**Background**

We clear ordnance and build our own field equipment. Our crews need a light tracked robot with an arm that two people can lift from a van. It goes ahead to look at a suspect object, takes hold of it and moves it, so that nobody has to walk up to it. Work is outdoors and in buildings, often in rain, mud and darkness.

**Goals**

- Drive at 7.5 km/h on level ground, climb a 30° slope and get over single steps of 150 mm.
- Work for six hours on one charge at a mean draw of 50 W.
- Lift 2 kg at full reach, at least 900 mm from the arm's base, without tipping over.
- Hold objects up to 90 mm wide, flat or round, with at least 80 N, and turn them by half a turn either way.
- Keep the arm's pose and its hold on the object if power fails.
- Show the operator the way ahead and the object, also in the dark.
- Stop all motion by a switch on the robot that does not depend on software.

**Constraints**

- Mass: 30 kg at most.
- Stowed size: 800 x 650 x 500 mm at most.
- Ground clearance: at least 40 mm.
- Protection: IP65.
- The deck carries accessories on at least 150 mm of MIL-STD-1913 rail. The arm takes a second camera, whose dovetail foot is 21.2 mm wide and 2.2 mm thick.
- Crews must be able to change a track in the field with hand tools.
- We need 40 robots a year.
- The maker is a small machine shop. Its deburring barrel takes only small pieces, and its gear hob cuts only plain cylindrical teeth.

---

**1. What the ground and the load ask for**

- **Slope:** 30 kg of robot and 2 kg of load need 32 x 9.81 x sin 30° = 157 N. On 100 mm wheel radius that is 7.8 N m a side.
- **Turning on the spot:** with wheels 200 mm ahead of and behind the centre and friction of 0.8, scrub resists with 0.8 x 294 x 0.2 = 47 N m. Over 430 mm between the sides, each needs 109 N, or 11 N m for seconds.
- **Arm:** 2 kg at 995 mm gives 19.5 N m at the shoulder. I estimate 28 N m more for the arm itself, so 47.5 N m in all.
- **Energy:** 50 W x 6 h = 300 Wh.

**2. Wheels for the road, tracks for the edge of a step**

Wheels alone would leave the hull, 45 mm up, to slide on a step's edge. Tracks alone would run their cleats on paving all day. I put four 200 mm wheels outside two narrow tracks. The cleats pass 9 mm above the floor, so an edge between the wheels meets a moving track before it meets the hull.

Each rear wheel has a geared brushless motor: 10 N m, 22 N m at peak, 230 rpm. That gives 230/60 x 2π x 0.1 = 2.4 m/s, or 8.7 km/h. A bought T10 belt with steel cords drives the front wheel.

The rear spindle sits 4 mm off the centre of its pilot. Swinging it 22° each way moves the axle 4 x sin 22° = 1.5 mm, which tensions the track with the wheel on.

**3. Lifting the front over a step**

Two flippers on one 16 mm shaft hold rollers 260 mm ahead of the front axle. Suppose the 25 kg robot has its centre of mass right over that axle. The rollers then carry 245 x 400/660 = 149 N, or 39 N m. The motor gives 2.9 x 35 x 0.43 = 44 N m through a worm, which also holds the flippers without power. At the full 30 kg it would take 46 N m, which the drive gives only for moments.

A fall on the flippers could break the teeth, so the worm wheel is clamped between friction faces. At 11.7 kN and friction of 0.10 it slips at 2 x 0.10 x 11,700 x 0.0225 = 53 N m.

**4. A hull that keeps its axles in line**

A welded sheet hull would need its axle bores machined after welding, and a casting needs a pattern for only 40 a year. I mill the tub from one 6061 block and bolt on a milled nose, which holds the flipper drive. Side walls are 10 mm thick where they carry bores and threads, and pocketed to 2.5 mm between them. The batteries sit in nylon pods inside the track loops, which leaves the hull to the motors and the electronics.

**5. An arm that folds beside itself**

With all links in one plane, the folded forearm and hand would stack on top of the upper arm. I set the turret 75 mm right of centre and step each link to the left. Upper tube, forearm and hand then lie side by side.

Motors in line with the joints would stick out sideways: the shoulder's is 92 mm long with brake and encoder. They lie inside the arm instead, and drive through a 25:1 worm stage and a strain wave gear. I take 0.43 for the worm at the start and 0.65 for the strain wave gear:

| Joint | Needs | Motor gives at the start | Strain wave gear, average |
|---|---|---|---|
| Shoulder | 47.5 N m | 0.073 x 25 x 120 x 0.28 = 61 | 51 |
| Elbow | 17 N m (estimate) | 0.025 x 25 x 120 x 0.28 = 21 | 51 |
| Wrist | 5 N m (estimate) | 0.015 x 25 x 100 x 0.28 = 10.5 | 14 |

A crossed roller bearing takes the tilting load of each of these joints in 8 mm of width. The upper tube, 40 x 2 mm in 6061, sees 47,500/2,160 = 22 MPa in its plain section. Shoulder and elbow motors have brakes that close without power, because a fast worm may not lock itself.

The turret's motor gives 0.97 x 40 x 0.43 = 17 N m through its own worm. A tolerance ring slips at 30 N m when the arm is knocked. An encoder on the shaft itself keeps the angle true afterwards.

**6. A hand without wires through its roll joint**

The jaw motor stays behind the roll joint and turns a rod through the hollow spindle. A worm on that rod moves both fingers. It gives 1.2 x 25 x 0.43 = 13 N m, or 6.5/0.065 = 100 N at each jaw. The price is that the jaw motor must turn along with the roll, or half a turn moves the links by 180/25 = 7°. Parallel links keep the jaws square from 0 to 102 mm, and a V in each steadies a pipe.

**7. Few wires across the joints**

Four equal driver boards sit near their motors, so only power, CAN and video cross the arm's joints. Two sealed deck cables run to the foot. The arm's wires climb through the hollow turret shaft and shoulder. Two loops pass the elbow, and one slack loop reaches the hand.

Two 25.2 V, 7 Ah packs hold 353 Wh. The deck switch opens the transistors that feed all motors and frees the travel controllers' enable line, without software. Each camera sits between two lamps.

**8. Making 40 a year**

- **Milled 6061:** tub, lid, nose, foot, forearm, flippers. The largest do not fit the barrel, so a chamfer mill breaks their edges.
- **Milled or turned 7075:** joint housings, pedestal, spindles, fingers, where walls are thin or loads concentrated.
- **Turned 42CrMo4:** worms, output shafts, clutch hub.
- **Laser-cut sheet:** flat covers, track guides, bead rings.
- **Printed nylon powder:** pulleys, pods and the hand's board carrier, whose teeth, ribs or hollows need no tooling this way.
- **Pressed rubber:** tyres and roller tyres, which need their own moulds.
- **Bought:** motors, strain wave gears, bearings, belts, and all seven worm wheels. These wrap round their worms, which the shop's hob cannot cut.

**9. Order of assembly and service**

1. Build the flipper shaft, clutch and worm into the nose, and bolt it to the tub.
2. Fit spindles, travel motors and hubs, then nose camera, boards, wiring and lid.
3. Build foot and turret, then each arm joint on the bench. Join them from the shoulder outward, threading the wires.
4. Add hand, head camera and covers.
5. Fit guides, pulleys and slack tracks, then the pulleys' outer flanges. Tension the tracks.
6. Fit wheels, flippers and batteries.

To change a track, take off that side's flipper with its hub, both wheels and the outer flanges, slacken the spindle and slide the guides in.

**10. Check against the brief**

- **7.5 km/h:** met, 8.7.
- **30° slope:** met on torque, 7.8 of 10 N m a side; grip to be tested.
- **150 mm step:** to be tested.
- **Six hours at 50 W:** to be tested. Cells of 3 Ah would hold 302 Wh for the 300 needed, which leaves nothing for ageing or cold. The packs have cells of 3.5 Ah, which makes 2 x 7 x 25.2 = 353 Wh in the same pods. Age and cold together may take 15 % of that, so packs worn beyond it are replaced; how much the cold takes, and whether such cells bear the motors' peak current, is to be tested.
- **2 kg at 900 mm:** not shown. At 995 mm the estimate leaves only 5 % to the shoulder's rated 50 N m, so the arm has to be weighed; if it is heavier, it must be lightened or get a stronger shoulder drive.
- **No tipping:** missed with the flippers up; with them down, to be tested. With the flippers up, the loaded arm tips the robot forward, so the computer lets it pass the front axle only with the rollers on the ground. Full reach to the side is to be tested. The right wheels stand 140 mm outside the turret's axis. About them an arm of 5 kg (estimate) and its load pull with 28 - 49 x 0.14 + 19.6 x 0.855 = 38 N m, against (245 - 49) x 0.215 = 42 from the rest of the robot at best, so the computer also shortens the side reach as the hull leans, by limits worked out on the weighed robot. No robot goes out before they are set.
- **90 mm and 80 N:** met, 102 mm and 100 N.
- **Half a turn either way:** met, ±180°.
- **Hold without power:** missed at the wrist and the roll joint; met by brakes at shoulder and elbow (0.1 and 0.05 N m, against 47.5/3,000 = 0.016 and 17/3,000 = 0.006 at the motors) and by slow worms at turret and jaws, whose efficiency of 0.43 is under the 0.5 needed to drive them back. The wrist's motor runs as fast as the elbow's, and a roll joint that creeps also moves the jaws, so both need motors with brakes that close without power. With a brake as long as the elbow's, 16 mm, the wrist's motor would run through the forearm's lower wall, and the roll motor would end 5 mm behind its room in the hand. How forearm and hand make room, and how much of the shoulder's last 5 % that takes, has to be worked out. The model below lacks these brakes, and no robot goes out before they are in.
- **Views in the dark:** both cameras have lamps; range to be tested.
- **Stop without software:** missed at two drives. The switch cuts the power of every motor, but the wrist and the roll joint may run on under load until they have their brakes; how far they still run on with them is to be tested.
- **30 kg:** 25 kg by estimate, to be weighed.
- **Stowed size:** met by the hard parts, about 635 x 554 x 428 mm. The elbow's cable loops add some 25 mm of length, to be tested.
- **Clearance of 40 mm:** 45 under the hull with the tyres unloaded. The tracks, pulleys and guides beside it hang lower. Whether the tyres give less than 5 mm under load is to be tested; if not, they need firmer foam inserts.
- **IP65:** to be tested.
- **Rail and camera foot:** rail met, 190 mm. The dovetail way is 21.4 mm wide and 2 mm deep, so its washer clamps the 2.2 mm foot. Its 60° are my assumption; the crews have to give the foot's angle.
- **Track change by hand tools:** met, but slow at the front.
- **40 a year:** not shown. Only the tyres, roller tyres and foam inserts need moulds, but the machine hours for 40 robots have to be worked out against the shop's.

Two more points stay open. The turret's rated 15 N m turns the fully loaded, outstretched arm only on side slopes up to 18° (47.5 x sin 18° = 15). If the crews need more, the turret needs a stronger motor; I have yet to ask them. Folded back, the flippers' rollers pass the rear tyres by just 4 mm, or 2.5 with the tensioner fully slack. If they touch in mud or under load, the flippers must become shorter.

design.py (build123d, millimetres) builds the pieces and their assembly, and ends with product, the parts list, where each made piece names the folder of its shop programs. Its other words: bodies: what moves as one, the first standing still; joins: how the copies of a body hold; joints: a tree, each at 0 in the pose drawn; flexible: thin and springy; loops: pins that close a linkage; couples: gears, screws, belts and cables; rolls: how it runs on the floor; order: each copy with the way it comes from, and how far; show: about six seconds of the product at work; along: threaded on before the wire is fixed; yearly: how many are made in a year; spec: the ratings, loads, sizes and flows of such a product; drives: what moves each axis; tools: tool points with their payload; unit: two parts of one bought reducer or screw; harnesses: wires and cables with their ends, holds and runs, cut to length. Part 1 of 6:

FILE: design.py
"""Light tracked EOD robot: wheels over tracks, two flippers, a five-axis arm and a parallel gripper."""

import math
from collections import namedtuple
from types import SimpleNamespace as Sizes

from build123d import *


X, Y, Z = Vector(1, 0, 0), Vector(0, 1, 0), Vector(0, 0, 1)
CUT = Mode.SUBTRACT


def ring(radius, angles, z=0):
    """Points on a bolt circle about Z."""
    return [(radius * math.cos(math.radians(a)), radius * math.sin(math.radians(a)), z) for a in angles]


def ring_y(radius, angles, x, y, z):
    """Points on a bolt circle about a transverse axis."""
    return [(x + u, y, z + v) for u, v, _ in ring(radius, angles)]


def corners(x, y, z, length, width):
    return [(x + i * length / 2, y + k * width / 2, z) for i in (-1, 1) for k in (-1, 1)]


def shifted(points, by):
    return [Vector(p) + by for p in points]


# ---- Fits and fasteners
FIT, WIDE_FIT = 0.02, 0.06  # a side, off running shafts and spigots, and off spigots from 50 across
PRESS, SEAT, JOURNAL = 0.015, 0.01, 0.006  # interference of bearing rings: in housings (N7), on shafts (k5), on shafts under 10
SLIP = 0.012  # off the diameter where a bearing's inner ring slides on (g6)
PITCH = {2: 0.4, 2.5: 0.45, 3: 0.5, 4: 0.7, 5: 0.8, 6: 1}
CLEAR = {2: 2.4, 2.5: 2.9, 3: 3.4, 4: 4.5, 5: 5.5, 6: 6.6}
KEY_W, KEY_L, KEYSEAT_DEPTH, KEYWAY_DEPTH = 5, 20, 3, 2.3  # DIN 6885 A
EDGE_BREAK = 0.3  # on the mouths of pin holes, and on the square edges of milled pieces that are too large to tumble
GLAND_M, GLAND_PITCH, GLAND_H, SPOT_D, SPOT_DEPTH = 8, 1, 10, 12, 0.8

# ---- Pose
FLIPPER_RISE, YAW, LEAN, FOREARM_RISE, WRIST_DROP, LINK_SPREAD = 7, -10, 10, 3, 6, 12

# ---- Hull
AXLE_X, AXLE_Z = 200, 100
HULL_Y, HULL_FRONT, HULL_REAR, HULL_TAIL = 110, 160, -238, -284
HULL_LOW, HULL_TOP, HULL_RIM = 45, 155, 10
FLOOR_Z, BOSS_Z, SHELF_Z = 48, 58, 125
DECK_Z, PANEL_Z = 158, 163
LID_SCREWS = [(x, s * (HULL_Y - 3.5), DECK_Z) for x in (-240, -140, -40, 60) for s in (-1, 1)]
LID_SCREWS += [(x, y, DECK_Z) for x in (HULL_TAIL + 3.5, HULL_FRONT - 3.5) for y in (-62, 0, 62)]
LID_CORD, LID_CORD_IN, LID_GROOVE_W, LID_GROOVE_H = 2.5, 7.7, 2.7, 1.7  # foam cord, its distance from the edge and its groove
NOSE_R, NOSE_NOTCH, NOSE_WALL = 45, 56, 216
NOSE_SCREWS = [(HULL_FRONT - HULL_RIM, y, z) for y, z in ((-80, 65), (80, 65), (-40, 146), (-10, 146), (80, 146))]
ANTENNAS, SHORT_ANTENNA = [(-264, -91, DECK_Z), (-264, 91, DECK_Z)], (-72, -88, DECK_Z)
SOCKETS = [(-160, 20, PANEL_Z), (-160, -20, PANEL_Z)]
SWITCH, VENT, CHARGE_SOCKET = (-220, 0, DECK_Z), (-215, 52, DECK_Z), (-215, -45, DECK_Z)
PLATE_X, PLATE_L, PLATE_W = -220, 56, 144
PLATE_SCREWS = corners(PLATE_X, 0, DECK_Z + 2, PLATE_L - 12, PLATE_W - 12)
RAIL, RAIL_L, RAIL_H = (15, 86, DECK_Z), 190, 14  # a clamp on it clears the lid's raised panel
RAIL_SCREWS = [(x, 0, 0) for x in (-75, 5, 75)]
POD_X, POD_Z, POD_L, POD_H, POD_D = 36.5, 100, 143, 75, 58
POD_SCREWS = [(x, s * y, 5) for x, y in ((-POD_L / 2 - 7, 22), (51.5, POD_H / 2 + 5)) for s in (-1, 1)]  # clear of wheel and track
POD_GASKET, POD_GAP = 2, 1.35  # foam, and the height that the ears leave it
PACK_L, PACK_H, PACK_D = 133, 68, 46  # two rows of seven 18650 cells, with the protection board and its socket on top
GUIDE_L, GUIDE_W, GUIDE_T, GUIDE_TOP, GUIDE_FOOT, GUIDE_BEND_L, GUIDE_EAR = 216, 62, 2.5, 76.2, 38.5, 160, 20
GUIDE_SCREWS, GUIDE_TRAVEL = [(x, 50, GUIDE_T) for x in (-70, 0, 70)], 6
STRIP_W, STRIP_MID = 36, 42.5
STRIP_SCREWS = [(x, 0, 3) for x in (-90, 90)]
GUIDE_WINDOW, GUIDE_WINDOWS = 24, [(x, STRIP_MID) for x in range(-64, 65, 32)]

# ---- Electronics
BOARD_T = 1.6
POWER_L, POWER_W = 130, 84
POWER_HOLES = corners(0, 0, 0, POWER_L - 10, POWER_W - 10) + [(0, s * (POWER_W / 2 - 5), 0) for s in (-1, 1)]
SWITCH_FETS, HEAT_RIB = [(-1, 7.5 * (k - 2.5)) for k in range(6)], (-10.5, 1.5, -22.5, 22.5)  # the rib lies under the stop switch's transistors
RESISTOR_AT, RESISTOR_L, RESISTOR_W, RESISTOR_H = Vector(-20, -74, 56), 65, 47.5, 24
RESISTOR_SCREWS, RESISTOR_LUGS = corners(0, 0, 3.5, 35, 37), [(s * 42, 0, 14.5) for s in (-1, 1)]
DRIVER_L, DRIVER_W = 108, 22
DRIVER_HOLES = [(x, 0, 0) for x in (-50.5, 0, 50.5)]
BRIDGES, HEAT_PAD_T, HEAT_BOSS_D = [(s * 19.5, -5.5, 0) for s in (-1, 1)], 1, 8
LAMP_L, LAMP_W, LAMP_Y, LAMP_DEPTH = 76, 26, 28, 16
LAMP_HOLES = [(-20, 8, 0), (20, -8, 0)]
LAMP_WAY = (17, 6, 0)
MODULE_L, MODULE_W, MODULE_H = 70, 42, 16
MODULE_HOLES = [(s * (MODULE_L / 2 - 4), 0, 2) for s in (-1, 1)]
CONTROLLER_PORTS = {"power": ("XT30", 20, -10, 10.4), "can": ("JST GH 4", 20, 10, 6.4), "phases": ("MR30", -20, -10, 12), "sensors": ("JST GH 7", -20, 10, 10.2)}  # plug, x, y, width
RADIO_PORTS = {"power": ("JST GH 2", 20, -10, 4), "ethernet": ("JST GH 4", 20, 10, 6.4), "right": ("SMA", -20, -12, 0), "left": ("SMA", -20, 12, 0), "short": ("SMA", 0, -12, 0)}
COMPUTER_PORTS = {"hub": ("JST GH 8", 15, 0, 11.4), "ethernet": ("JST GH 4", -20, 0, 6.4)}
TIE_MOUNT_H = 3.5
CARRIER_DROP, CARRIER_MID = 8, 72
SLED_D, SLED_FOOT, SLED_SCREW_R, SLED_ANGLES = 35, 4, 15.5, (30, 150)

# ---- Running gear; z runs outward from the hull's side
SPINDLE_D, SPINDLE_PILOT, SPINDLE_END = 30, 64, 63
SPINDLE_R, SPINDLE_ANGLES = 37.5, range(30, 360, 60)
# Each rear spindle sits off centre on its pilot, and a hook spanner swings it in its slots: 1.5 each way between the axles, or 3 of track.
# Hook and bolts are reached from above and below, between hull and pulley, with track and wheel on.
ECCENTRIC, ECCENTRIC_SWING, REAR_PILOT, REAR_FLANGE, TENSIONER_R, TENSIONER_WASHER = 4, 22, 66, 90, 38.5, (4.3, 12, 1.6)
TRAVEL_SHAFT, TRAVEL_SHAFT_END, TRAVEL_KEY, TRAVEL_KEY_AT = 12, 31, (22, 4), (3.5, 0, 17)  # DIN 6885 A
HUB_BEARINGS, HUB_END, HUB_D = (26, 51), 66, 62
TRAVEL_SCREWS = ring(21.5, range(45, 360, 90), 5)
PULLEY_SCREWS = ring(36.5, range(0, 360, 60), 49)
CAP_FACE, WHEEL_PILOT = 71, 45
CAP_BOSS, HUB_COVER_D, HUB_COVER_END = 28, 43, 108
BOSS_PITCH, BOSS_ROOT, BOSS_THREAD_START, COVER_THREAD_END = 1.5, 25.7, 78.5, 96  # M28 x 1.5 between drive cap and hub cover
CAP_SCREWS, WHEEL_SCREWS = ring(27, (60, 180, 300), CAP_FACE), ring(27, (0, 120, 240), CAP_FACE + 4)
SHAFT_D, DRIVE_END_D, SHAFT_END, END_KEY = 16, 14, 92, 79
FLIPPER_SHAFT_D, SEAL_LEAD_D, SEAL_LEAD_L = SHAFT_D - 2 * FIT, 14.5, 2  # before hard anodising, and the lead-in for its lip seals
BELT_PITCH, PULLEY_TEETH, TRACK_IN, TRACK_W, CLEATS = 10, 52, 20, 45, 28  # T10 to ISO 17396
PITCH_R = PULLEY_TEETH * BELT_PITCH / math.tau
PULLEY_R, PULLEY_FACE, PULLEY_FLANGE_T = 86, TRACK_IN + TRACK_W + 0.5, 2
PULLEY_FLANGE_SCREWS = ring(73.5, range(15, 360, 60), PULLEY_FLANGE_T)
TYRE_R, TYRE_W, TYRE_MID, TREAD_ROWS, BEAD_R = 100, 70, 105, 24, 69
BEAD_FACE = 136.5
BEAD_SCREWS = ring(64, range(20, 360, 45))
FLIPPER_L, FLIPPER_ROOT, FLIPPER_TIP, FLIPPER_IN, FLIPPER_T = 260, 47, 20, 144, 18  # folded back, the rollers pass the rear tyres by 4
FLIPPER_PAD, FLIPPER_WEB = 5, 3.5
FLIPPER_SCREWS = ring(24, range(0, 360, 60))
ROLLER_D, ROLLER_W, ROLLER_CORE = 72, 30, 52
CLUTCH_Z, CLUTCH_D, BORE_DEPTH = -30, 25, 48
CLUTCH_W, CLUTCH_LAND, PRESSURE_T, SPRING_H, TAB_ANGLES = 14, (38, 52), 5, 3.3, (90, 180, 270)
WHEEL_BUSH_D, WHEEL_BUSH_L, WHEEL_BUSH_FLANGE, WHEEL_BUSH_T, SPINDLE_BACK = 18, 12, 24, 1, -1  # a bush on each side of the flipper wheel
READER_SCREWS = [(-23, s * 9, 3) for s in (-1, 1)]

# ---- Motors and worm stages; z runs from the mesh toward the motor
SMALL_FACE = Sizes(boss=10, pcd=17, screw=2, shaft=4)
GEAR_FACE = Sizes(boss=11, pcd=17, screw=2, shaft=6)
LARGE_FACE = Sizes(boss=14, pcd=22, screw=3, shaft=8)
MOTOR_ANGLES = range(45, 360, 90)
JOINT_WORM = Sizes(m=0.8, d=10, teeth=25, half=6, tip=(4, 13, 5), tip_at=10, neck=(8, 16, 5), mount_at=33, motor_at=53, shaft_l=12, lock_at=46, pin=0, tight=JOURNAL, face=SMALL_FACE)
YAW_WORM = Sizes(m=1, d=12, teeth=40, half=8, tip=(5, 16, 5), tip_at=16, neck=(10, 19, 5), mount_at=23, motor_at=48, shaft_l=22, lock_at=32.5, pin=2, tight=SEAT, face=GEAR_FACE)
FLIPPER_WORM = Sizes(m=1.5, d=18, teeth=35, half=12, tip=(8, 22, 7), tip_at=23, neck=(12, 28, 8), mount_at=29, motor_at=49, shaft_l=16, lock_at=39, pin=3, tight=SEAT, face=LARGE_FACE)
BACKLASH = 0.1
FLIPPER_MOUNT_D, MOUNT_PITCH, MOUNT_NOSE, MOUNT_LOCK, SHIM_T = 32, 1, 3, 6, 0.3


def centres(worm, teeth=None):
    return (worm.d + worm.m * (teeth or worm.teeth)) / 2


# ---- Arm foot and turret
YAW_X, YAW_Y, YAW_MESH = 215, -75, 184
YAW_BEARING, YAW_BEARINGS, YAW_SEAL = (25, 42, 9), (9, -16), 20.6
BAND_BORE, BAND = 23.5, (-4, 6)  # the tolerance ring that lets the yaw wheel slip
YAW_STOP, STOP_PIN_D, STOP_PIN = 95, 4, (0, 21, 20.8)  # 5 degrees past the controller's limits
FOOT_REAR, FOOT_FRONT, FOOT_TOP, COLLAR_TOP, COLLAR_D = 180, 254, 200, 207, 72
FOOT_SCREWS = [(170, -54, 165), (170, -22, 165), (206, -22, 165), (206, 10, 165)]
FOOT_DOWELS = [(188, -28, HULL_TOP), (206, 40, HULL_TOP)]
DOWEL_SLOT_TRAVEL, DOWEL_SLOT_W, DOWEL_DEPTH = 2, 5 + FIT, 5.5
FOOT_GLAND, APRON_SCREW = (FOOT_REAR, YAW_Y, 163), (FOOT_FRONT, -65, 131)
COLLAR_SCREWS = ring(31.5, range(0, 360, 90), 3.5)
FOOT_COVER = (YAW_Y - 31, YAW_Y + 31, HULL_TOP, 196)
FOOT_COVER_SCREWS = [(FOOT_FRONT + 2, YAW_Y + s * 26.5, z) for s in (-1, 1) for z in (160, 191)]
YAW_RING, YAW_RING_Z, WIRE_ROOM_D, WIRE_ROOM_Z = (25, 32, 2.5), 164, 36, 157.5  # the encoder ring on the yaw shaft's lower end
YAW_READER_X, YAW_READER_SILL = 242, 158.5
YAW_READER_SCREWS, YAW_READER_SOCKET = [(YAW_READER_X + 5, YAW_Y + s * 14, 173) for s in (-1, 1)], (YAW_READER_X + 8, YAW_Y - 4, 170)
PEDESTAL_D, PEDESTAL_LOW, PEDESTAL_SEAT, SHOULDER_Z, SHOULDER_FACE = 54, 208, 214, 265, 24
PEDESTAL_SCREWS, CHANNEL_R = ring(21, (-5, -65, -115, -175), PEDESTAL_SEAT + 6), 5.3
PEDESTAL_WAY_D, PEDESTAL_WAY_H = 26, 42
YAW_TUBE_D, YAW_TUBE_L, YAW_TUBE_SCREWS = 30, 96, (0, 90)

# ---- Strain wave joints; z runs from the output end into the drum
LARGE_OUTPUT = dict(flange=60, bearing=(25, 41, 8), clip=23.9, bolt_r=26, bolt=4)
SMALL_OUTPUT = dict(flange=52, bearing=(20, 36, 8), clip=19, bolt_r=21.5, bolt=3)
LARGE_GEAR = dict(od=60, w=6.5, holes=12, pd=43.2, cup=21.4, boss=32, boss_r=11, cup_screw=5, dowels=ring(13, range(0, 360, 60)))  # size 17
SMALL_GEAR = dict(od=50, w=6, holes=8, pd=35.6, cup=18.5, boss=26, boss_r=10, cup_screw=3, dowels=[])  # size 14
LARGE = Sizes(drum=64, length=62, cap=72, dome=4, rib=225, **LARGE_OUTPUT, **LARGE_GEAR)  # shoulder
MEDIUM = Sizes(drum=62, length=54, cap=67.5, dome=7, rib=140, **SMALL_OUTPUT, **LARGE_GEAR)  # elbow
SMALL = Sizes(drum=56, length=54, cap=66, dome=4, **SMALL_OUTPUT, **SMALL_GEAR)  # wrist
MESH_Z, SPLINE_Z, CUP_HUB_Z, STEM_D, STEM_HEX, CUP_BORE, GENERATOR_BORE = 22.5, 34.5, 44, 15, 13, 11, 18
INPUT_WHEEL_W, STEM_FILLET, HEX_RUN_OUT, HEX_PRESS, BOSS_T, CUP_DOWEL = 8, 0.5, 1.5, 0.03, 3, (3, 8)
STEM_ROOT = MESH_Z - INPUT_WHEEL_W / 2 - 0.1
DOG_Z, DOG_ANGLES, CUP_ANGLES = SPLINE_Z - 2.3, (90, 180), range(30, 360, 60)  # the cup's screws lie over the hexagon's flats
LINK_GAP, FLANGE_T, RIB_H = 3.5, 5, 1.5
FLANGE_ANGLES = [a + s * 15 for a in range(0, 360, 90) for s in (-1, 1)]
RETAINER_ANGLES, CAP_ANGLES = range(45, 360, 90), (30, 150, 270)
ARM_SPLINE, WRIST_SPLINE = (0, *range(120, 360, 30)), (0, 45, 90, 180, 270, 315)  # screws that clear the worm
NECK_D, NECK_END, SLEEVE_SPIGOT, SLEEVE_D = 45, 47, 38, 52
NECK_SCREWS, NECK_SCREW_AT, SLEEVE_SCREW_AT, SPIGOT_END = (90, 210, 330), 40.5, 56.5, 61
WAY_D, WAY_ANGLE, WAY_MOUTH, WAY_OUT, WAY_ROOF = 6, 52, Vector(17, 18, 53.5), (Z - Y).normalized(), 51  # the wires pass outside the shoulder's circular spline
UPPER_L, TUBE_D, TUBE_WALL, TUBE_FROM, TUBE_SCREW_AT = 510, 40, 2, 71, 77
TUBE_ANGLES, SLEEVE_FLATS = (60, 120, 240, 300), 49
SLEEVE_GLANDS, SLEEVE_GLAND_AT = (150, 182), 65.5

# ---- Forearm and wrist
FOREARM_W, COVER_T, WRIST_X, WRIST_Z, CRANK = 36, 2, 260, 61, 35
CRANK_OVER, CRANK_UNDER, CRANK_END, MOUNT_D = 17, 30, 43, 24
KNEE_TOP, KNEE_LOW = (176, 23), (192, -23)
FOREARM_COVER_SCREWS = [(x, FOREARM_W, z) for x, z in ((32, 22.5), (32, -22.5), (105, 20.5), (105, -20.5), (158, 19), (172, -19))]
FOREARM_GLANDS, GLAND_PAD, SLACK_GLAND = (142, 187), 0.2, (156, 20, -23.5)
SHOE_L, SHOE_W, SHOE_RISE = 50, 84, 38
SHOE_SCREWS, SHOE_WAY, SHOE_WAY_DEPTH, SHOE_WAY_ANGLE, WING_SCREW = (14, 23), 21.4, 2, 60, (SHOE_RISE, -15, 30)

# ---- Hand; x runs along the roll axis
ROLL_DROP, HAND_W, HAND_REAR, HAND_FRONT, HAND_LOW, HAND_TOP = 32, 44, -66, 28, -22, 43
HAND_WALL, CASE_FRONT, PALM_REAR = 15, 49, 60
ROLL_MODULE, ROLL_TEETH, PINION_TEETH = 0.8, 44, 21
PINION_Z = ROLL_MODULE * (ROLL_TEETH + PINION_TEETH) / 2
PINION_BUSH, MOTOR_PIN_X = (8, 10, 6), HAND_WALL + YAW_WORM.motor_at - YAW_WORM.lock_at
CASE_SCREWS = [(CASE_FRONT, s * y, z) for y, z in ((17, -16), (12, 37)) for s in (-1, 1)]
HAND_COVER_SCREWS = [(x, HAND_W / 2 + COVER_T, z) for x, z in ((-61, -16.5), (-61, 22), (0, 55.5), (10, -16.5))]
TAIL_D, TAIL_END = 32, -196
HAND_GLAND = (-48, 8, HAND_TOP)
FINGER_TEETH, FINGER_X, LINK_L, PALM_T, LINK_T, OUTER_LINK_T, PIN_D = 25, 116, 65, 24, 14, 30, 5
FINGER_Y = centres(YAW_WORM, FINGER_TEETH)
OUTER_PIVOT = Vector(-14, 11, 0)
# The finger dowels are spring pins, which take up the pitch error between link and wheel. At the jaws' peak each bears 1.4 kN of the 6.3 that shear it.
FINGER_DOWELS, FINGER_DOWEL_D = ring(6.5, (90, 270)), 3
PALM_SCREW_X, JAW_L, JAW_FACE = 76, 72, -12
VEE_X, VEE_HALF, VEE_DEPTH, PAD_L = 47, 13, 4, 12  # a pipe lies on both flanks of the V

# ---- Cameras; z runs along the view from the case's mouth
HEAD_CASE, NOSE_CASE, BEZEL_T = (88, 38, 62), (108, 50, 41), 4
HEAD_AT, HEAD_DIP, NOSE_CAMERA_Z = (110, 0, 69), 10, 114  # the head is set up and back, so that the open links roll past under it
BEZEL_SCREWS = corners(0, 0, 0, 33, 33)
HEAD_SEAT, HEAD_SEAM, HEAD_STEP, BEZEL_EDGE = (33, 46), 9, 0.6, 0.6
HEAD_SCREWS = [(s * 13, -HEAD_CASE[1] / 2, -39) for s in (-1, 1)]
NOSE_CAMERA_SCREWS = [(0, s * 9, 6 - NOSE_CASE[2]) for s in (-1, 1)]


# ======== Modelling aids

Bore = namedtuple("Bore", "kind at out d depth seat sink pitch")
BORES, PROFILES = [], []  # hole table and turned outlines of the pieces built so far


def at(points, out):
    """A place at each point, with Z pointing out of the work."""
    return [Plane(origin=p, z_dir=out).location for p in points]


def radial(radius, angles, z):
    """Places round a shaft or drum, with Z pointing away from its axis."""
    return [Rot(0, 0, a) * Pos(radius, 0, z) * Rot(0, 90, 0) for a in angles]


def figure(plane, *points):
    """A closed sketch through corners (u, v), or (u, v, radius) where they are rounded."""
    with BuildSketch(plane) as sketch:
        Polygon(*[p[:2] for p in points], align=None)
        for u, v, radius in (p for p in points if len(p) > 2):
            fillet(sketch.vertices().sort_by_distance((u, v))[0], radius)
    return sketch.sketch


def panel(plane, u0, u1, v0, v1, radius=0):
    with BuildSketch(plane) as sketch:
        with Locations(((u0 + u1) / 2, (v0 + v1) / 2)):
            if not radius:
                Rectangle(u1 - u0, v1 - v0)
            elif 2 * radius >= v1 - v0:
                SlotOverall(u1 - u0, v1 - v0)
            else:
                RectangleRounded(u1 - u0, v1 - v0, radius)
    return sketch.sketch


def discs(plane, d, *points):
    with BuildSketch(plane) as sketch:
        with Locations(*[tuple(p)[:2] for p in points or [(0, 0)]]):
            Circle(d / 2)
    return sketch.sketch


def blend(sketch, radius, *near):
    """The sketch with the corners nearest to the points rounded."""
    face = sketch.face()
    return face.fillet_2d(radius, [face.vertices().sort_by_distance(point)[0] for point in near])


def level(z):
    return Plane.XY.offset(z)


def side(y):
    return Plane.XZ.offset(-y)


def across(x):
    return Plane.YZ.offset(x)


def turned(*points, y=0):
    """Revolves an outline of corners (r, z), or (r, z, chamfer), about Z, or off centre by y."""
    outline = []
    for before, (r, z, *edge), after in zip(points[-1:] + points[:-1], points, points[1:] + points[:1]):
        for other in (before, after) if edge else ():
            share = edge[0] / math.dist((r, z), other[:2])
            outline.append((r + (other[0] - r) * share, z + (other[1] - z) * share))
        if not edge:
            outline.append((r, z))
    PROFILES.append(outline)
    revolve(figure(side(y), *outline), Axis((0, y, 0), Z))


def groove(r, root, z0, z1):
    """Corners of a groove in a turned outline."""
    return (r, z0), (root, z0), (root, z1), (r, z1)


def sunk(kind, points, out, d, depth, outline, seat=None, sink=0, pitch=0):
    """Cuts a hole of the given outline at each point, or at each place if out is None."""
    places = points if out is None else at(points, out)
    outline = [(0, outline[0][1]), *outline] + ([(0, outline[-1][1])] if outline[-1][0] else [])
    tool = Solid.revolve(Face(Wire.make_polygon([(r, 0, z) for r, z in outline])), 360, Axis.Z)
    with Locations(*places):
        add(tool, mode=CUT)
    BORES.extend(Bore(kind, tuple(p.position), tuple(Plane(p).z_dir), d, depth, seat, sink, pitch) for p in places)


def countersink(d, sink):
    return [(sink / 2, 0.3), (sink / 2, 0), (d / 2, (d - sink) / 2)] if sink else [(d / 2, 0)]


def drilled(points, out, d, depth, seat=None, sink=0):
    """Through holes; seat is a counterbore (diameter, height) above the point, sink a countersink's diameter."""
    mouth = [(seat[0] / 2, seat[1]), (seat[0] / 2, 0), (d / 2, 0)] if seat else countersink(d, sink)
    sunk("drill", points, out, d, depth, mouth + [(d / 2, -depth)], seat, sink)


def reamed(points, out, d, depth, blind=False):
    end = [(d / 2 - 0.1, -depth), (d / 2 - 0.1, -depth - 1), (0, -depth - 1 - 0.3 * (d - 0.2))] if blind else []
    sunk("blind ream" if blind else "ream", points, out, d, depth, [(d / 2 + 0.3, 0), (d / 2, -0.3), (d / 2, -depth)] + end, sink=d + 0.6)


def tapped(points, out, m, depth, blind=True, pitch=None, sink=0):
    """Threads at their major diameter; a blind one is drilled three pitches deeper."""
    pitch = pitch or PITCH[m]
    core, low = (m - pitch) / 2, -depth - 3 * pitch
    end = [(core, -depth), (core, low), (0, low - 0.6 * core)] if blind else []
    sunk("blind tap" if blind else "tap", points, out, m, depth, countersink(m, sink) + [(m / 2, -depth)] + end, sink=sink, pitch=pitch)


def bored(point, out, d, depth, lead=0.4):
    """An H7 seat with a flat shoulder and a lead-in."""
    mouth = [(d / 2 + lead, 0), (d / 2, -lead)] if lead else [(d / 2, 0)]
    sunk("bore", [point], out, d, depth, mouth + [(d / 2, -depth)], sink=d + 2 * lead if lead else 0)


def spot_faced(places, depth):
    """A flat seat and the thread for a cable gland."""
    sunk("flat", [place * Pos(0, 0, 1) for place in places], None, SPOT_D, 1, [(SPOT_D / 2, 0), (SPOT_D / 2, -1)])
    tapped(places, None, GLAND_M, depth, blind=False, pitch=GLAND_PITCH)


def mount_thread(point, out, d, depth):
    """A flat-bottomed fine thread for a motor mount."""
    core, length = d - MOUNT_PITCH, depth - MOUNT_NOSE + 0.4
    sunk("flat", [point], out, core, depth, [(core / 2, 0), (core / 2, -depth)])
    sunk("thread", [point], out, d, length, [(d / 2, 0), (d / 2, -length)], pitch=MOUNT_PITCH)


def throated_teeth(worm, teeth, width, turn=0):
    """Cuts the throat and the gaps of a wheel that wraps its worm, with a tooth at the angle turn."""
    r, axis, hob, slope = worm.m * teeth / 2, centres(worm, teeth), worm.d / 2 + 1.25 * worm.m, math.tan(math.radians(20))

    def flank(radius, z, hand):
        """How far round the worm's thread sweeps at this radius and height."""
        swept = []
        for roll in (k / 400 for k in range(-300, 301)):
            u = axis - radius * math.cos(roll)
            if math.hypot(u, z) <= hob:
                along = worm.m / 2 * math.atan2(z, u) + hand * (math.pi * worm.m / 4 + BACKLASH / 2 - (math.hypot(u, z) - worm.d / 2) * slope)
                swept.append(hand * (roll - (radius * math.sin(roll) - along) / r))
        return Vector(ring(radius, [math.degrees(hand * max(swept))], z)[0])

    def gap(z):
        root, top = axis - math.sqrt(hob**2 - z**2) + 0.1 * worm.m, r + 1.45 * worm.m
        left, right = ([flank(v, z, hand) for v in (root, (root + top) / 2, top)] for hand in (-1, 1))
        return Wire([Edge.make_three_point_arc(*left), Edge.make_line(left[2], right[2]), Edge.make_three_point_arc(*right[::-1]), Edge.make_line(right[0], left[0])])

    Torus(axis, worm.d / 2 - worm.m, mode=CUT)
    cutter = Solid.make_loft([gap((width + 0.2) * k / 6) for k in range(-3, 4)])
    with PolarLocations(0, teeth, turn + 180 / teeth):
        add(cutter, mode=CUT)


def throated_rim(worm, teeth):
    return worm.m * (teeth / 2 + 1.35)


def tooth_gaps(m, teeth, z0, z1):
    """The gaps of an involute spur gear, with a tooth on +X."""
    r, pressure = m * teeth / 2, math.radians(20)
    base, root, top = r * math.cos(pressure), r - 1.25 * m, r + 1.15 * m

    def flank(radius, k, hand):
        roll = math.acos(min(base / radius, 1))
        half = (math.pi * m / 2 - BACKLASH) / (2 * r) + math.tan(pressure) - pressure - math.tan(roll) + roll
        angle = math.tau * k / teeth + hand * half
        return Vector(radius * math.cos(angle), radius * math.sin(angle), z0)

    edges, start = [], max(base, root)
    for k in range(teeth):
        for hand in (-1, 1):
            edges.append(Edge.make_three_point_arc(*(flank(v, k, hand) for v in (start, r, top))))
            if start > root:
                edges.append(Edge.make_line(flank(root, k, hand), flank(start, k, hand)))
        edges += [Edge.make_line(flank(top, k, -1), flank(top, k, 1)), Edge.make_line(flank(root, k, 1), flank(root, k + 1, -1))]
    return Solid.extrude(Face(Wire.make_circle(top + 1, level(z0)), [Wire(edges)]), Z * (z1 - z0))


def keyway(z0, z1, d=SHAFT_D):
    """Keyway in a hub, DIN 6885."""
    extrude(panel(level(z0), 0, d / 2 + KEYWAY_DEPTH, -KEY_W / 2, KEY_W / 2), z1 - z0, mode=CUT)


def keyseat(z, d=SHAFT_D):
    face = Plane(origin=(d / 2 - KEYSEAT_DEPTH, 0, z), x_dir=Z, z_dir=X)
    extrude(panel(face, -KEY_L / 2, KEY_L / 2, -KEY_W / 2, KEY_W / 2, KEY_W / 2), 4, mode=CUT)


# ======== Frames of the axles and links

OUTWARD = (Rot(90, 0, 0), Rot(-90, 0, 0))  # right, left
REAR = [Pos(-AXLE_X, 0, AXLE_Z) * turn * Pos(0, 0, HULL_Y) for turn in OUTWARD]
FRONT = [Pos(AXLE_X, 0, AXLE_Z) * turn * Pos(0, 0, HULL_Y) for turn in OUTWARD]
AXLES = REAR + FRONT
REAR_SPINDLES = [REAR[0], REAR[1] * Rot(0, 0, 180)]
PILOTS = [place * Pos(0, ECCENTRIC, 0) for place in REAR_SPINDLES]
SIDES = [Pos(0, 0, AXLE_Z) * turn * Pos(0, 0, HULL_Y) for turn in OUTWARD]
GUIDES = [place * Rot(0, 0, a) for place in SIDES for a in (0, 180)]
STRIP = Pos(0, GUIDE_TOP, STRIP_MID) * Rot(-90, 0, 0)
PODS = [Pos(POD_X, 0, POD_Z) * turn * Pos(0, 0, HULL_Y) for turn in OUTWARD]
FLIPPERS = [FRONT[0] * Rot(0, 0, FLIPPER_RISE), FRONT[1] * Rot(0, 0, -FLIPPER_RISE)]
ROLLERS = [place * Pos(FLIPPER_L, 0, FLIPPER_IN) for place in FLIPPERS]
READER = FRONT[1] * Pos(0, 0, -BORE_DEPTH)
FLIPPER_DRIVE = Plane(origin=(AXLE_X, -HULL_Y - CLUTCH_Z, AXLE_Z + centres(FLIPPER_WORM)), x_dir=Z, z_dir=-X).location
POWER_BOARD = Pos(0, 0, BOSS_Z)
MODULES = [Pos(x, y, BOSS_Z) for x, y in ((-120, -66), (-120, 66), (-120, 0), (-20, 72))]  # two controllers, radio, computer
TIE_MOUNTS = [Pos(x, HULL_Y - HULL_RIM, 128) * OUTWARD[0] for x in (60, -60)] + [Pos(85, -48, PANEL_Z) * Rot(0, 0, -22), Pos(-35, -50, PANEL_Z) * Rot(0, 0, -30)]
TIE_MOUNTS += [Pos(-155, s * (HULL_Y - HULL_RIM), 136) * turn for s, turn in zip((-1, 1), OUTWARD[::-1])] + [Pos(HULL_FRONT - 6.5, y, 85) for y in (3, 24)]
TIE_MOUNTS += [Pos(-80, HULL_RIM - HULL_Y, 118) * OUTWARD[1]]

FOOT = Pos(YAW_X, YAW_Y, 0)
YAW_DRIVE = Plane(origin=(YAW_X, YAW_Y - centres(YAW_WORM), YAW_MESH), x_dir=-Y, z_dir=-X).location
TURRET = FOOT * Rot(0, 0, YAW)
UPPER = TURRET * Pos(0, SHOULDER_FACE + LINK_GAP, SHOULDER_Z) * Rot(0, -LEAN, 0)
SHOULDER = UPPER * Plane(origin=(0, 0, 0), x_dir=-X, z_dir=Y).location
ELBOW = UPPER * Plane(origin=(0, 2 * MESH_Z, UPPER_L), x_dir=-X, z_dir=-Y).location
FOREARM = UPPER * Pos(0, 2 * MESH_Z + LINK_GAP, UPPER_L) * Rot(0, LEAN - FOREARM_RISE, 0)
CRANKED = Pos(WRIST_X, 0, WRIST_Z) * Rot(0, -CRANK, 0)
WRIST = FOREARM * CRANKED * Plane(origin=(0, FOREARM_W / 2 + MESH_Z, 0), x_dir=Z, z_dir=-Y).location
JOINTS = [SHOULDER, ELBOW, WRIST]
MESHES = [SHOULDER, ELBOW, WRIST * Rot(0, 0, 180)]  # X points at the worm
DRIVES = [place * Plane(origin=(centres(JOINT_WORM), 0, MESH_Z), x_dir=X, z_dir=neck).location for place, neck in zip(MESHES, (Y, Y, -Y))]
SHOE = WRIST * Rot(0, 0, -CRANK)
HAND = FOREARM * Pos(WRIST_X, (FOREARM_W + HAND_W) / 2 + MESH_Z + LINK_GAP, WRIST_Z) * Rot(0, WRIST_DROP, 0) * Pos(0, 0, -ROLL_DROP)
FORWARD = Plane.YZ.location
ROLL = HAND * FORWARD
PINION = ROLL * Pos(0, PINION_Z, 0)
JAW_DRIVE = HAND * Plane(origin=(FINGER_X, 0, 0), x_dir=-Y, z_dir=-X).location
FINGERS = [HAND * Rot(a, 0, 0) * Pos(FINGER_X, FINGER_Y, 0) for a in (0, 180)]  # left, right
JAWS = [place * Pos(*ring(LINK_L, [LINK_SPREAD])[0]) for place in FINGERS]
VEE_SLOPE = math.degrees(math.atan2(VEE_DEPTH, VEE_HALF))
PADS = [Pos(VEE_X + s * x, JAW_FACE + y, 0) * Rot(0, 0, -s * a) * Rot(90, 0, 0) for x, y, a in ((VEE_HALF + PAD_L / 2, 0, 0), (VEE_HALF / 2, VEE_DEPTH / 2, VEE_SLOPE)) for s in (-1, 1)]
HEAD = Pos(*HEAD_AT) * Rot(0, HEAD_DIP, 0) * FORWARD
CAMERAS = [Pos(NOSE_WALL + NOSE_CASE[2], 0, NOSE_CAMERA_Z) * FORWARD, HAND * HEAD]
SHOULDER_MOTOR_L, ELBOW_MOTOR_L, WRIST_MOTOR_L, GEARMOTOR_L, FLIPPER_MOTOR_L, ENCODER_L, BRAKE_L = 68, 47, 34, 52, 96, 8, 16
SHOULDER_ENCODER, ELBOW_ENCODER = (JOINT_WORM.motor_at + length + BRAKE_L for length in (SHOULDER_MOTOR_L, ELBOW_MOTOR_L))
SLED = DRIVES[0] * Rot(0, 0, 90)  # the wires run on its -X side
CARRIERS = [SLED * Plane(origin=(0, 0, SHOULDER_ENCODER + 2), x_dir=Z, z_dir=-X).location, HAND * Pos(HAND_REAR + 10, 0, 0) * Rot(0, 0, 180)]
HULL_DRIVER, FOREARM_DRIVER = Pos(100, 15, BOSS_Z) * Rot(0, 0, 90), Pos(90, 10, 0) * Rot(-90, 0, 0)
DRIVERS = [HULL_DRIVER, CARRIERS[0] * Pos(CARRIER_MID, 0, -CARRIER_DROP), FOREARM * FOREARM_DRIVER, CARRIERS[1] * Pos(CARRIER_MID, 0, -CARRIER_DROP)]

# Screws that hold each link to its joint's flange, at their seats
SHOULDER_SCREWS = ring_y(LARGE.bolt_r, [a + LEAN for a in FLANGE_ANGLES[:6]], 0, SHOULDER_FACE - 9, SHOULDER_Z)
ELBOW_SCREWS = ring_y(SMALL.bolt_r, [a + LEAN - FOREARM_RISE for a in FLANGE_ANGLES], 0, 8.5, 0)
WRIST_SCREWS = ring_y(SMALL.bolt_r, [a + CRANK + WRIST_DROP for a in FLANGE_ANGLES[1:7]], 0, 8.5 - HAND_W / 2, ROLL_DROP)
ROOT_GLANDS = [Rot(0, -a, 0) * Pos(SMALL.drum / 2 + GLAND_PAD, 22, 0) * Rot(0, 90, 0) for a in FOREARM_GLANDS]
UPPER_GLANDS = radial(SLEEVE_FLATS / 2, SLEEVE_GLANDS[:1], SLEEVE_GLAND_AT) + radial(SLEEVE_D / 2 - SPOT_DEPTH, SLEEVE_GLANDS[1:], SLEEVE_GLAND_AT)
HAND_MOTOR = Pos(0, 0, HAND_WALL) * Rot(180, 0, 0)
GLANDS = [*at([FOOT_GLAND], -X), YAW_DRIVE * Pos(0, 0, YAW_X - FOOT_REAR + YAW_TUBE_L), *[DRIVES[1] * p for p in UPPER_GLANDS],
          *[FOREARM * p for p in ROOT_GLANDS + at([SLACK_GLAND], -Z)], *[HAND * p for p in at([(TAIL_END - 5, 0, 0)], -X) + at([HAND_GLAND], Z)], CAMERAS[1] * at([(0, 0, -HEAD_CASE[2])], -Z)[0]]


# ======== Hull


def lid_outline(z, inset):
    return panel(level(z), HULL_TAIL + inset, HULL_FRONT - inset, inset - HULL_Y, HULL_Y - inset, 20 - inset if inset else 6)


def make_hull_tub():
    inner = HULL_Y - HULL_RIM
    with BuildPart() as tub:
        flank = figure(side(0), (HULL_FRONT, HULL_TOP), (HULL_TAIL, HULL_TOP), (HULL_TAIL, SHELF_Z - 3), (HULL_REAR, SHELF_Z - 3), (HULL_REAR, HULL_LOW), (HULL_FRONT, HULL_LOW))
        extrude(flank, HULL_Y, both=True)
        extrude(lid_outline(HULL_LOW, 0), HULL_TOP, mode=Mode.INTERSECT)
        # electronics bay, antenna shelf and seal groove
        extrude(panel(level(FLOOR_Z), HULL_REAR + 3, HULL_FRONT - HULL_RIM, -inner, inner, 12), HULL_TOP, mode=CUT)
        extrude(lid_outline(SHELF_Z, HULL_RIM), HULL_TOP, mode=CUT)
        extrude(lid_outline(HULL_TOP, LID_CORD_IN - LID_GROOVE_W / 2) - lid_outline(HULL_TOP, LID_CORD_IN + LID_GROOVE_W / 2), -LID_GROOVE_H, mode=CUT)
        large = [(POWER_BOARD * Pos(p)).position for p in POWER_HOLES] + [(m * Pos(x, y)).position for m in MODULES for x, y, _ in MODULE_HOLES]
        small = [(HULL_DRIVER * Pos(p)).position for p in DRIVER_HOLES]
        extrude(discs(level(FLOOR_Z), 7, *large), BOSS_Z - FLOOR_Z)
        extrude(discs(level(FLOOR_Z), 5, *small), BOSS_Z - FLOOR_Z)
        extrude(discs(level(FLOOR_Z), HEAT_BOSS_D, *[(HULL_DRIVER * Pos(p)).position for p in BRIDGES]), BOSS_Z - HEAT_PAD_T - FLOOR_Z)
        extrude(panel(level(FLOOR_Z), *HEAT_RIB, 3), BOSS_Z - HEAT_PAD_T - FLOOR_Z)
        # the brake resistor's seat runs into the side wall
        half = [(RESISTOR_L / 2 + 12, -inner - 1), (RESISTOR_L / 2 + 12, -inner), (RESISTOR_L / 2, -inner, 10), (RESISTOR_L / 2, RESISTOR_AT.Y + RESISTOR_W / 2, 3)]
        extrude(figure(level(FLOOR_Z), *[(RESISTOR_AT.X + s * u, *rest) for s in (1, -1) for u, *rest in half[::s]]), RESISTOR_AT.Z - FLOOR_Z)
        tapped([RESISTOR_AT + (x, y, 0) for x, y, _ in RESISTOR_SCREWS], Z, 4, 5.5)
        tapped(large, Z, 3, 7)
        tapped(small, Z, 2, 5.5)
        tapped(shifted(LID_SCREWS, Z * (HULL_TOP - DECK_Z)), Z, 3, 6)
        for s in (-1, 1):
            y, out = s * HULL_Y, Y * s
            for x0, x1 in ((-154, -50), (123, 148)):
                extrude(panel(side(y), x0, x1, 56, 144, 10), 7.5, -out, mode=CUT)
            extrude(panel(side(y), POD_X - 67, POD_X + 67, POD_Z - 33, POD_Z + 33, 10), 7.5, -out, mode=CUT)
            extrude(discs(side(y), 20, (POD_X, POD_Z)), HULL_RIM, -out, mode=CUT)  # battery lead
            bored((-AXLE_X, y, AXLE_Z + ECCENTRIC), out, REAR_PILOT, HULL_RIM + 8)
            tapped(ring_y(TENSIONER_R, SPINDLE_ANGLES, -AXLE_X, y, AXLE_Z + ECCENTRIC), out, 4, 6)
            tapped([(POD_X + u, y, POD_Z + v) for u, v, _ in POD_SCREWS], out, 4, 6)
            tapped([(u, y, AXLE_Z + k * v) for u, v, _ in GUIDE_SCREWS for k in (-1, 1)], out, 4, 6)
        drilled(shifted(NOSE_SCREWS, X * HULL_RIM), X, CLEAR[5], HULL_RIM)
        extrude(discs(across(HULL_FRONT), FLIPPER_MOUNT_D + 1, tuple(FLIPPER_DRIVE.position)[1:]), -HULL_RIM - 6, mode=CUT)  # flipper motor
        extrude(panel(across(HULL_FRONT), -15, 42, 85, 128, 10), -HULL_RIM, mode=CUT)  # cable window
        for y0, y1, z0, z1 in ((-98, -19, 73, 111), (-71, 71, 59, 81), (46, 98, 73, 138)):
            extrude(panel(across(HULL_FRONT), y0, y1, z0, z1, 10), -7.5, mode=CUT)
    return tub.part


def make_deck_lid():
    def octagon(z, inset):
        x0, x1, y, cut = -185 + inset, 120 - inset, 72 - inset, 32 - 0.6 * inset
        half = [(x0, cut - y, 8), (x0 + cut, -y, 8), (x1 - cut, -y, 8), (x1, cut - y, 8)]
        return figure(level(z), *half, *[(u, -v, r) for u, v, r in half[::-1]])

    with BuildPart() as lid:
        extrude(lid_outline(HULL_TOP, 0), DECK_Z - HULL_TOP)
        extrude(octagon(DECK_Z, 0), PANEL_Z - DECK_Z)
        extrude(octagon(HULL_TOP, 4), PANEL_Z - DECK_Z, mode=CUT)
        extrude(panel(level(HULL_TOP), -145, 90, -64, 64, 12), PANEL_Z - HULL_TOP - 2, mode=CUT)
        drilled(LID_SCREWS, Z, CLEAR[3], 3)
        drilled(shifted(RAIL_SCREWS, Vector(RAIL)), Z, CLEAR[4], 3)
        tapped([*ANTENNAS, SHORT_ANTENNA, VENT, CHARGE_SOCKET, *SOCKETS], Z, 12, 3, blind=False, pitch=1)
        tapped([SWITCH], Z, 16, 3, blind=False, pitch=1)
        tapped(shifted(PLATE_SCREWS, -Z * COVER_T), Z, 3, 3, blind=False)
    return lid.part


RAIL_HALF = [(8.5, 0), *[(u, RAIL_H - down) for u, down in ((8.5, 7), (7.8, 7), (7.8, 5.8), (10.6, 3), (10.6, 2.4), (8.2, 0))]]  # MIL-STD-1913
RAIL_SECTION = RAIL_HALF + [(-u, v) for u, v in RAIL_HALF[::-1]]


def make_switch_plate():
    with BuildPart() as plate:
        extrude(panel(level(DECK_Z), PLATE_X - PLATE_L / 2, PLATE_X + PLATE_L / 2, -PLATE_W / 2, PLATE_W / 2, 6), COVER_T)
        extrude(discs(level(DECK_Z), 30, SWITCH) + discs(level(DECK_Z), 24, VENT, CHARGE_SOCKET), COVER_T, mode=CUT)
        drilled(PLATE_SCREWS, Z, CLEAR[3], COVER_T)
    return plate.part


def make_deck_rail():
    with BuildPart() as rail:
        extrude(figure(across(0), *RAIL_SECTION), RAIL_L / 2, both=True)
        with Locations(*[(x, 0, RAIL_H) for x in range(-85, 90, 10)]):
            Box(5.3, 30, 6, mode=CUT)
        tapped(shifted(RAIL_SCREWS, Z * (RAIL_H - 3)), Z, 4, RAIL_H - 3, blind=False)
    return rail.part


def make_nose_housing():
    worm, axis = FLIPPER_WORM, FLIPPER_DRIVE.position
    front, low, wall = AXLE_X + NOSE_R, AXLE_Z - NOSE_R, BORE_DEPTH - HULL_Y
    with BuildPart() as nose:
        extrude(figure(side(0), (HULL_FRONT, low), (front, low, NOSE_R - 1), (front, HULL_TOP, 22), (HULL_FRONT, HULL_TOP)), HULL_Y, both=True)
        extrude(figure(side(NOSE_NOTCH), (170, HULL_TOP + 1), (170, HULL_TOP), (front, HULL_TOP, NOSE_R - 1), (front, AXLE_Z), (front + 1, AXLE_Z), (front + 1, HULL_TOP + 1)), HULL_Y, Y, mode=CUT)
        extrude(panel(level(low), NOSE_WALL, front + 1, -NOSE_NOTCH, NOSE_NOTCH), HULL_TOP, mode=CUT)
        # cable room, clutch and encoder chambers and the worm's seats
        extrude(panel(across(HULL_FRONT), wall + WHEEL_BUSH_L + 1, 57, low + 4, 138, 10), 49, mode=CUT)
        extrude(panel(across(HULL_FRONT), -2, 57, 110, 151, 10), 36, mode=CUT)
        for y0, y1, top in ((-98, -61, 111), (61, 98, 138)):
            extrude(panel(across(HULL_FRONT), y0, y1, 73, top, 10), 5, mode=CUT)
        for s in (-1, 1):
            bored((AXLE_X, s * HULL_Y, AXLE_Z), Y * s, SPINDLE_PILOT, BORE_DEPTH)
            tapped(ring_y(SPINDLE_R, SPINDLE_ANGLES, AXLE_X, s * HULL_Y, AXLE_Z), Y * s, 4, 6)
        bored((AXLE_X, wall, AXLE_Z), -Y, WHEEL_BUSH_D - 0.03, WHEEL_BUSH_L + 1.5)
        drilled([(AXLE_X, -wall, AXLE_Z)], Y, SHAFT_D + 1, 5)
        drilled([(AXLE_X - 23, -wall, AXLE_Z)], Y, 9, 5)
        tapped([(READER * Pos(x, y)).position for x, y, _ in READER_SCREWS], Y, 3, 5, blind=False)
        mount_thread(axis - X * (AXLE_X - HULL_FRONT), -X, FLIPPER_MOUNT_D, AXLE_X - HULL_FRONT - worm.mount_at)
        worm_seats(worm, axis, -X)
        tapped([(AXLE_X - worm.mount_at - MOUNT_LOCK, -HULL_Y, axis.Z)], -Y, 4, 15, blind=False)
        tapped(shifted(NOSE_SCREWS, X * HULL_RIM), -X, 5, 11)
        tapped([(x, y, HULL_TOP) for x, y, _ in FOOT_SCREWS], Z, 6, 11)
        tapped([(front, *APRON_SCREW[1:])], X, 4, 8)
        reamed(FOOT_DOWELS, Z, 4.98, 7, blind=True)
        tapped([(NOSE_WALL, u, NOSE_CAMERA_Z + v) for u, v, _ in NOSE_CAMERA_SCREWS], X, 4, 7, blind=False)
        drilled([(NOSE_WALL, 0, NOSE_CAMERA_Z)], X, 8.5, 7)
    return nose.part


def worm_seats(worm, mesh, out):
    """The neck bearing's seat, the room for the thread, whose cone leads the tip bearing in, and that bearing's seat, in one line."""
    depth = worm.neck[2] + (0.3 if worm.pin else 0)  # an angular contact bearing has room to be set
    neck_at, tip_end = worm.mount_at - depth, worm.tip_at + worm.tip[2]
    bored(mesh + out * worm.mount_at, out, worm.neck[1], depth, lead=0.3)
    room, length = worm.tip[1] + 1, neck_at + worm.tip_at - 0.3
    sunk("funnel", [mesh + out * neck_at], out, room, length, [(room / 2, 0), (room / 2, -length), (room / 2 - 1, -length - 0.6)])
    bored(mesh - out * worm.tip_at, out, worm.tip[1] - 0.01, worm.tip[2], lead=0)
    relief = worm.tip[1] - 2  # for the claws of a puller
    sunk("flat", [mesh - out * tip_end], out, relief, 1, [(relief / 2, 0), (relief / 2, -1)])


def pod_outline(z, inset=0):
    return panel(level(z), inset - POD_L / 2, POD_L / 2 - inset, inset - POD_H / 2, POD_H / 2 - inset, 7 - inset)


def make_battery_pod():
    with BuildPart() as pod:
        extrude(pod_outline(POD_GAP), POD_D - POD_GAP)
        chamfer(pod.edges().group_by(Axis.Z)[-1], 2)
        # the ears seat on the hull, and the rim between them squeezes the gasket
        x, y, top = POD_SCREWS[-1]
        extrude(panel(level(0), -POD_L / 2 - 13, 0, -29, 29, 6) + panel(level(0), x - 7, x + 7, -y - 6, y + 6, 6), top)
        extrude(pod_outline(0, -0.5), POD_GAP, mode=CUT)
        extrude(pod_outline(0, 3), POD_D - 4, mode=CUT)
        extrude(panel(level(POD_D), 9 - POD_L / 2, POD_L / 2 - 9, 11 - POD_H / 2, POD_H / 2 - 11, 6.5), -1, mode=CUT)
        drilled(POD_SCREWS, Z, CLEAR[4], top)
    return pod.part


def make_pod_gasket():
    with BuildPart() as gasket:  # closed-cell EPDM
        extrude(pod_outline(0) - pod_outline(0, 3), POD_GASKET)
    return gasket.part

def make_track_guide():
    top, t = GUIDE_TOP, GUIDE_T
    with BuildPart() as guide:
        extrude(figure(across(0), (GUIDE_FOOT, 0), (top, 0, t + 3), (top, GUIDE_W), (top - t, GUIDE_W), (top - t, t, 3), (GUIDE_FOOT, t)), GUIDE_BEND_L / 2, both=True)
        extrude(panel(side(top), -GUIDE_L / 2, GUIDE_L / 2, GUIDE_EAR, GUIDE_W, 6), t, -Y)
        with BuildSketch():  # the guides slide in to let the track on, and out to bear on it
            with Locations(*[(x, y - GUIDE_TRAVEL / 2) for x, y, _ in GUIDE_SCREWS]):
                SlotCenterToCenter(GUIDE_TRAVEL, CLEAR[4], rotation=90)
        extrude(amount=t, mode=CUT)
        extrude(discs(side(top), GUIDE_WINDOW, *GUIDE_WINDOWS), t, -Y, mode=CUT)
        extrude(discs(side(top), CLEAR[3], *[(x, STRIP_MID) for x, _, _ in STRIP_SCREWS]), t, -Y, mode=CUT)
    return guide.part


def make_wear_strip():
    with BuildPart() as strip:
        extrude(panel(level(0), -GUIDE_L / 2, GUIDE_L / 2, -STRIP_W / 2, STRIP_W / 2, 12), 3)
        drilled(STRIP_SCREWS, Z, CLEAR[3], 3, sink=6.7)
    return strip.part


# ======== Running gear


def spindle_nose():
    """Corners from the flange over the bearing seats to the seat for the shaft's bearing and seal; the inner rings slide on."""
    r, clip = (SPINDLE_D - SLIP) / 2, HUB_BEARINGS[1] + 7
    return (16.5, 5), (16.5, HUB_BEARINGS[0]), (r, HUB_BEARINGS[0]), *groove(r, 14.3, clip, clip + 1.6), (r, SPINDLE_END, 0.5), (10.985, SPINDLE_END, 0.5), (10.985, 46)


def spindle_pilot(d, fit):
    r = d / 2 - fit
    return (r, -6, 0.5), *groove(r, d / 2 - 1.2, -4, -2), (r, 0)


def make_spindle():
    seat = (WHEEL_BUSH_D - 0.03) / 2
    with BuildPart() as spindle:
        turned((seat, SPINDLE_BACK, 0.5), (26.5, SPINDLE_BACK), (26.5, -6), *spindle_pilot(SPINDLE_PILOT, FIT), (42, 0), (42, 5, 1), *spindle_nose(), (seat, 46))
        drilled(ring(SPINDLE_R, SPINDLE_ANGLES, 5), Z, CLEAR[4], 5)
    return spindle.part


def make_rear_spindle():
    """Carries the travel motor; turned on its eccentric pilot, it tensions or slackens the track. Its six bolts hold 100 N m, against the motor's 22."""
    rim, swing = REAR_FLANGE / 2, (-ECCENTRIC_SWING, 0, ECCENTRIC_SWING)
    with BuildPart() as spindle:
        turned((11, SPINDLE_BACK, 0.5), (26.5, SPINDLE_BACK), (26.5, -6), (27.5, -6), (27.5, 5), *spindle_nose(), (9, 46), (9, 40), (11, 40))
        turned((23, -6), *spindle_pilot(REAR_PILOT, WIDE_FIT), (rim, 0), (rim, 5), (23, 5), y=ECCENTRIC)
        extrude(discs(level(-6), 53), 6 + SPINDLE_BACK, mode=CUT)  # the motor's recess lies on the axle
        with BuildSketch(Pos(0, ECCENTRIC)):
            with PolarLocations(0, len(SPINDLE_ANGLES), SPINDLE_ANGLES[0]):
                SlotArc(Edge.make_three_point_arc(*ring(TENSIONER_R, swing)), CLEAR[4])
            with PolarLocations(rim + 2.5, len(SPINDLE_ANGLES)):
                RectangleRounded(10, 7, 2.2)  # for a hook spanner DIN 1810 A 80-90
        extrude(amount=5, mode=CUT)
        drilled(TRAVEL_SCREWS, Z, CLEAR[4], 6)
    return spindle.part


def make_hub():
    (a, b), seat = HUB_BEARINGS, (42 - PRESS) / 2
    with BuildPart() as hub:
        turned((seat, a, 0.5), (25, a, 0.5), (25, 38), (42, 38, 0.5), (42, 44, 0.5), (HUB_D / 2 + 1, 44), (HUB_D / 2 + 1, HUB_END, 0.5), (seat, HUB_END, 0.5), (seat, b), (19.5, b), (19.5, a + 7), (seat, a + 7))
        tapped(shifted(PULLEY_SCREWS, -Z * 5), Z, 4, 6, blind=False)
        tapped(shifted(CAP_SCREWS, -Z * 5), Z, 3, 6)
        tapped(shifted(WHEEL_SCREWS, -Z * 9), Z, 5, 12)
        sunk("flat", ring(26.75, [a + s * 9.5 for a in range(30, 360, 60) for s in (-1, 1)], HUB_END), Z, 7, 25, [(3.5, 0), (3.5, -25)])
    return hub.part


def make_hub_cap(driven):
    """The wheel's pilot; on the rear hubs it is also keyed to the drive shaft."""
    pilot, spigot = WHEEL_PILOT / 2 - FIT, HUB_END - 2.5
    outside = [(21 - FIT, spigot, 0.5), (21 - FIT, HUB_END), (HUB_D / 2 + 1, HUB_END), (HUB_D / 2 + 1, CAP_FACE, 0.3), (pilot, CAP_FACE), (pilot, CAP_FACE + 3.5, 0.5)]
    with BuildPart() as cap:
        if driven:
            turned((DRIVE_END_D / 2, spigot, 0.3), *outside, (BOSS_ROOT / 2, CAP_FACE + 3.5), (BOSS_ROOT / 2, BOSS_THREAD_START), (CAP_BOSS / 2, BOSS_THREAD_START),
                   (CAP_BOSS / 2, SHAFT_END, 1), (DRIVE_END_D / 2, SHAFT_END))
            keyway(spigot, SHAFT_END, DRIVE_END_D)
        else:
            turned((15, spigot), *outside, (15, CAP_FACE + 3.5))
        drilled(CAP_SCREWS, Z, CLEAR[3], 5, sink=6.7)
        drilled(shifted(WHEEL_SCREWS, -Z * 4), Z, CLEAR[5], 5)
    return cap.part


def make_hub_cover():
    """Screwed onto a drive cap's boss by hand, it keeps mud off the key and the shaft's screw."""
    r, bore, seat = HUB_COVER_D / 2, CAP_BOSS / 2, CAP_FACE + 3.5
    with BuildPart() as cover:
        turned((bore, seat, 0.8), (r, seat, 0.5), (r, HUB_COVER_END, 3), (0, HUB_COVER_END), (0, HUB_COVER_END - 3), (bore, HUB_COVER_END - 3))
    return cover.part


def make_drive_shaft():
    r, neck, end = SHAFT_D / 2 - 0.01, DRIVE_END_D / 2 - 0.01, SHAFT_END - 0.5
    bore, floor, key = TRAVEL_SHAFT / 2, TRAVEL_SHAFT_END + 2, TRAVEL_KEY[1]
    with BuildPart() as shaft:
        turned((0, floor), (bore, floor), (bore, 3, 0.5), (10, 3, 0.5), (10, 38, 1), (r, 38), (r, HUB_END - 2.5, 0.3), (neck, HUB_END - 2.5), (neck, end, 0.8), (0, end))
        keyseat(END_KEY, DRIVE_END_D)
        tapped([(0, 0, end)], Z, 5, 11)
        extrude(panel(level(0), 0, bore + 1.8, -key / 2, key / 2), floor - 3, mode=CUT)
        drilled([(10, 0, floor - 3)], X, 5, 5)  # run-out of the keyway
    return shaft.part


def belt_point(s, height):
    """A point at length s along the track's pitch line, and height outside it."""
    run, bend = 2 * AXLE_X, math.pi * PITCH_R
    lap, s = divmod(s, run + bend)
    turn, sign = max(s - run, 0) / PITCH_R, (-1) ** int(lap)
    return sign * (min(s, run) - AXLE_X + (PITCH_R + height) * math.sin(turn)), sign * (PITCH_R + height) * math.cos(turn)


def make_track():
    teeth = PULLEY_TEETH + 4 * AXLE_X // BELT_PITCH
    inside = [belt_point(k * BELT_PITCH + u, h) for k in range(teeth) for u, h in ((-2.65, -0.85), (-1.75, -3.4), (1.75, -3.4), (2.65, -0.85))]
    with BuildPart() as track:  # endless T10 belt, polyurethane on steel cords, with welded cleats
        with BuildSketch():
            SlotCenterToCenter(2 * AXLE_X, 2 * (PITCH_R + 3))
            for k in range(CLEATS):
                Polygon(*[belt_point((k + 0.25) * teeth * BELT_PITCH / CLEATS + u, h) for u, h in ((4, 2), (2, 8), (-2, 8), (-4, 2))], align=None)
            Polygon(*inside[::-1], align=None, mode=CUT)
        extrude(amount=TRACK_W)
    return track.part


def make_pulley():
    tip, z0, z1 = PITCH_R - 0.93, TRACK_IN - 0.5, PULLEY_FACE
    gap = ((-3.3, tip), (-2.1, tip - 2.8), (2.1, tip - 2.8), (3.3, tip))
    teeth = [ring(r, [math.degrees((k * BELT_PITCH + u) / PITCH_R)])[0][:2] for k in range(PULLEY_TEETH) for u, r in gap]
    with BuildPart() as pulley:
        turned((HUB_D / 2 + 1.2, 44), (76, 44), (76, z0 - 2), (PULLEY_R, z0 - 2), (PULLEY_R, z0), (78, z0), (78, z1), (76, z1), (76, 49), (HUB_D / 2 + 1.2, 49))
        extrude(figure(level(z0), *teeth) - discs(level(z0), 154), z1 - z0)
        for angle in range(15, 360, 30):
            rib = Plane.XZ.rotated((0, 0, angle))
            extrude(figure(rib, (44, 44), (77, z0), (77, z1), (44, 49)), 1, both=True)
        extrude(discs(level(44), 21, *ring(61, range(0, 360, 30))), 5, mode=CUT)
        drilled(PULLEY_SCREWS, Z, CLEAR[4], 5)
        extrude(discs(level(49), 7, *PULLEY_FLANGE_SCREWS), z1 - 49)
        drilled([(x, y, z1) for x, y, _ in PULLEY_FLANGE_SCREWS], Z, 2.4, 10)
    return pulley.part


def make_pulley_flange():
    with BuildPart() as flange:  # comes off to change the track
        extrude(discs(level(0), 2 * PULLEY_R) - discs(level(0), 139), PULLEY_FLANGE_T)
        drilled(PULLEY_FLANGE_SCREWS, Z, 3.2, PULLEY_FLANGE_T)
    return flange.part
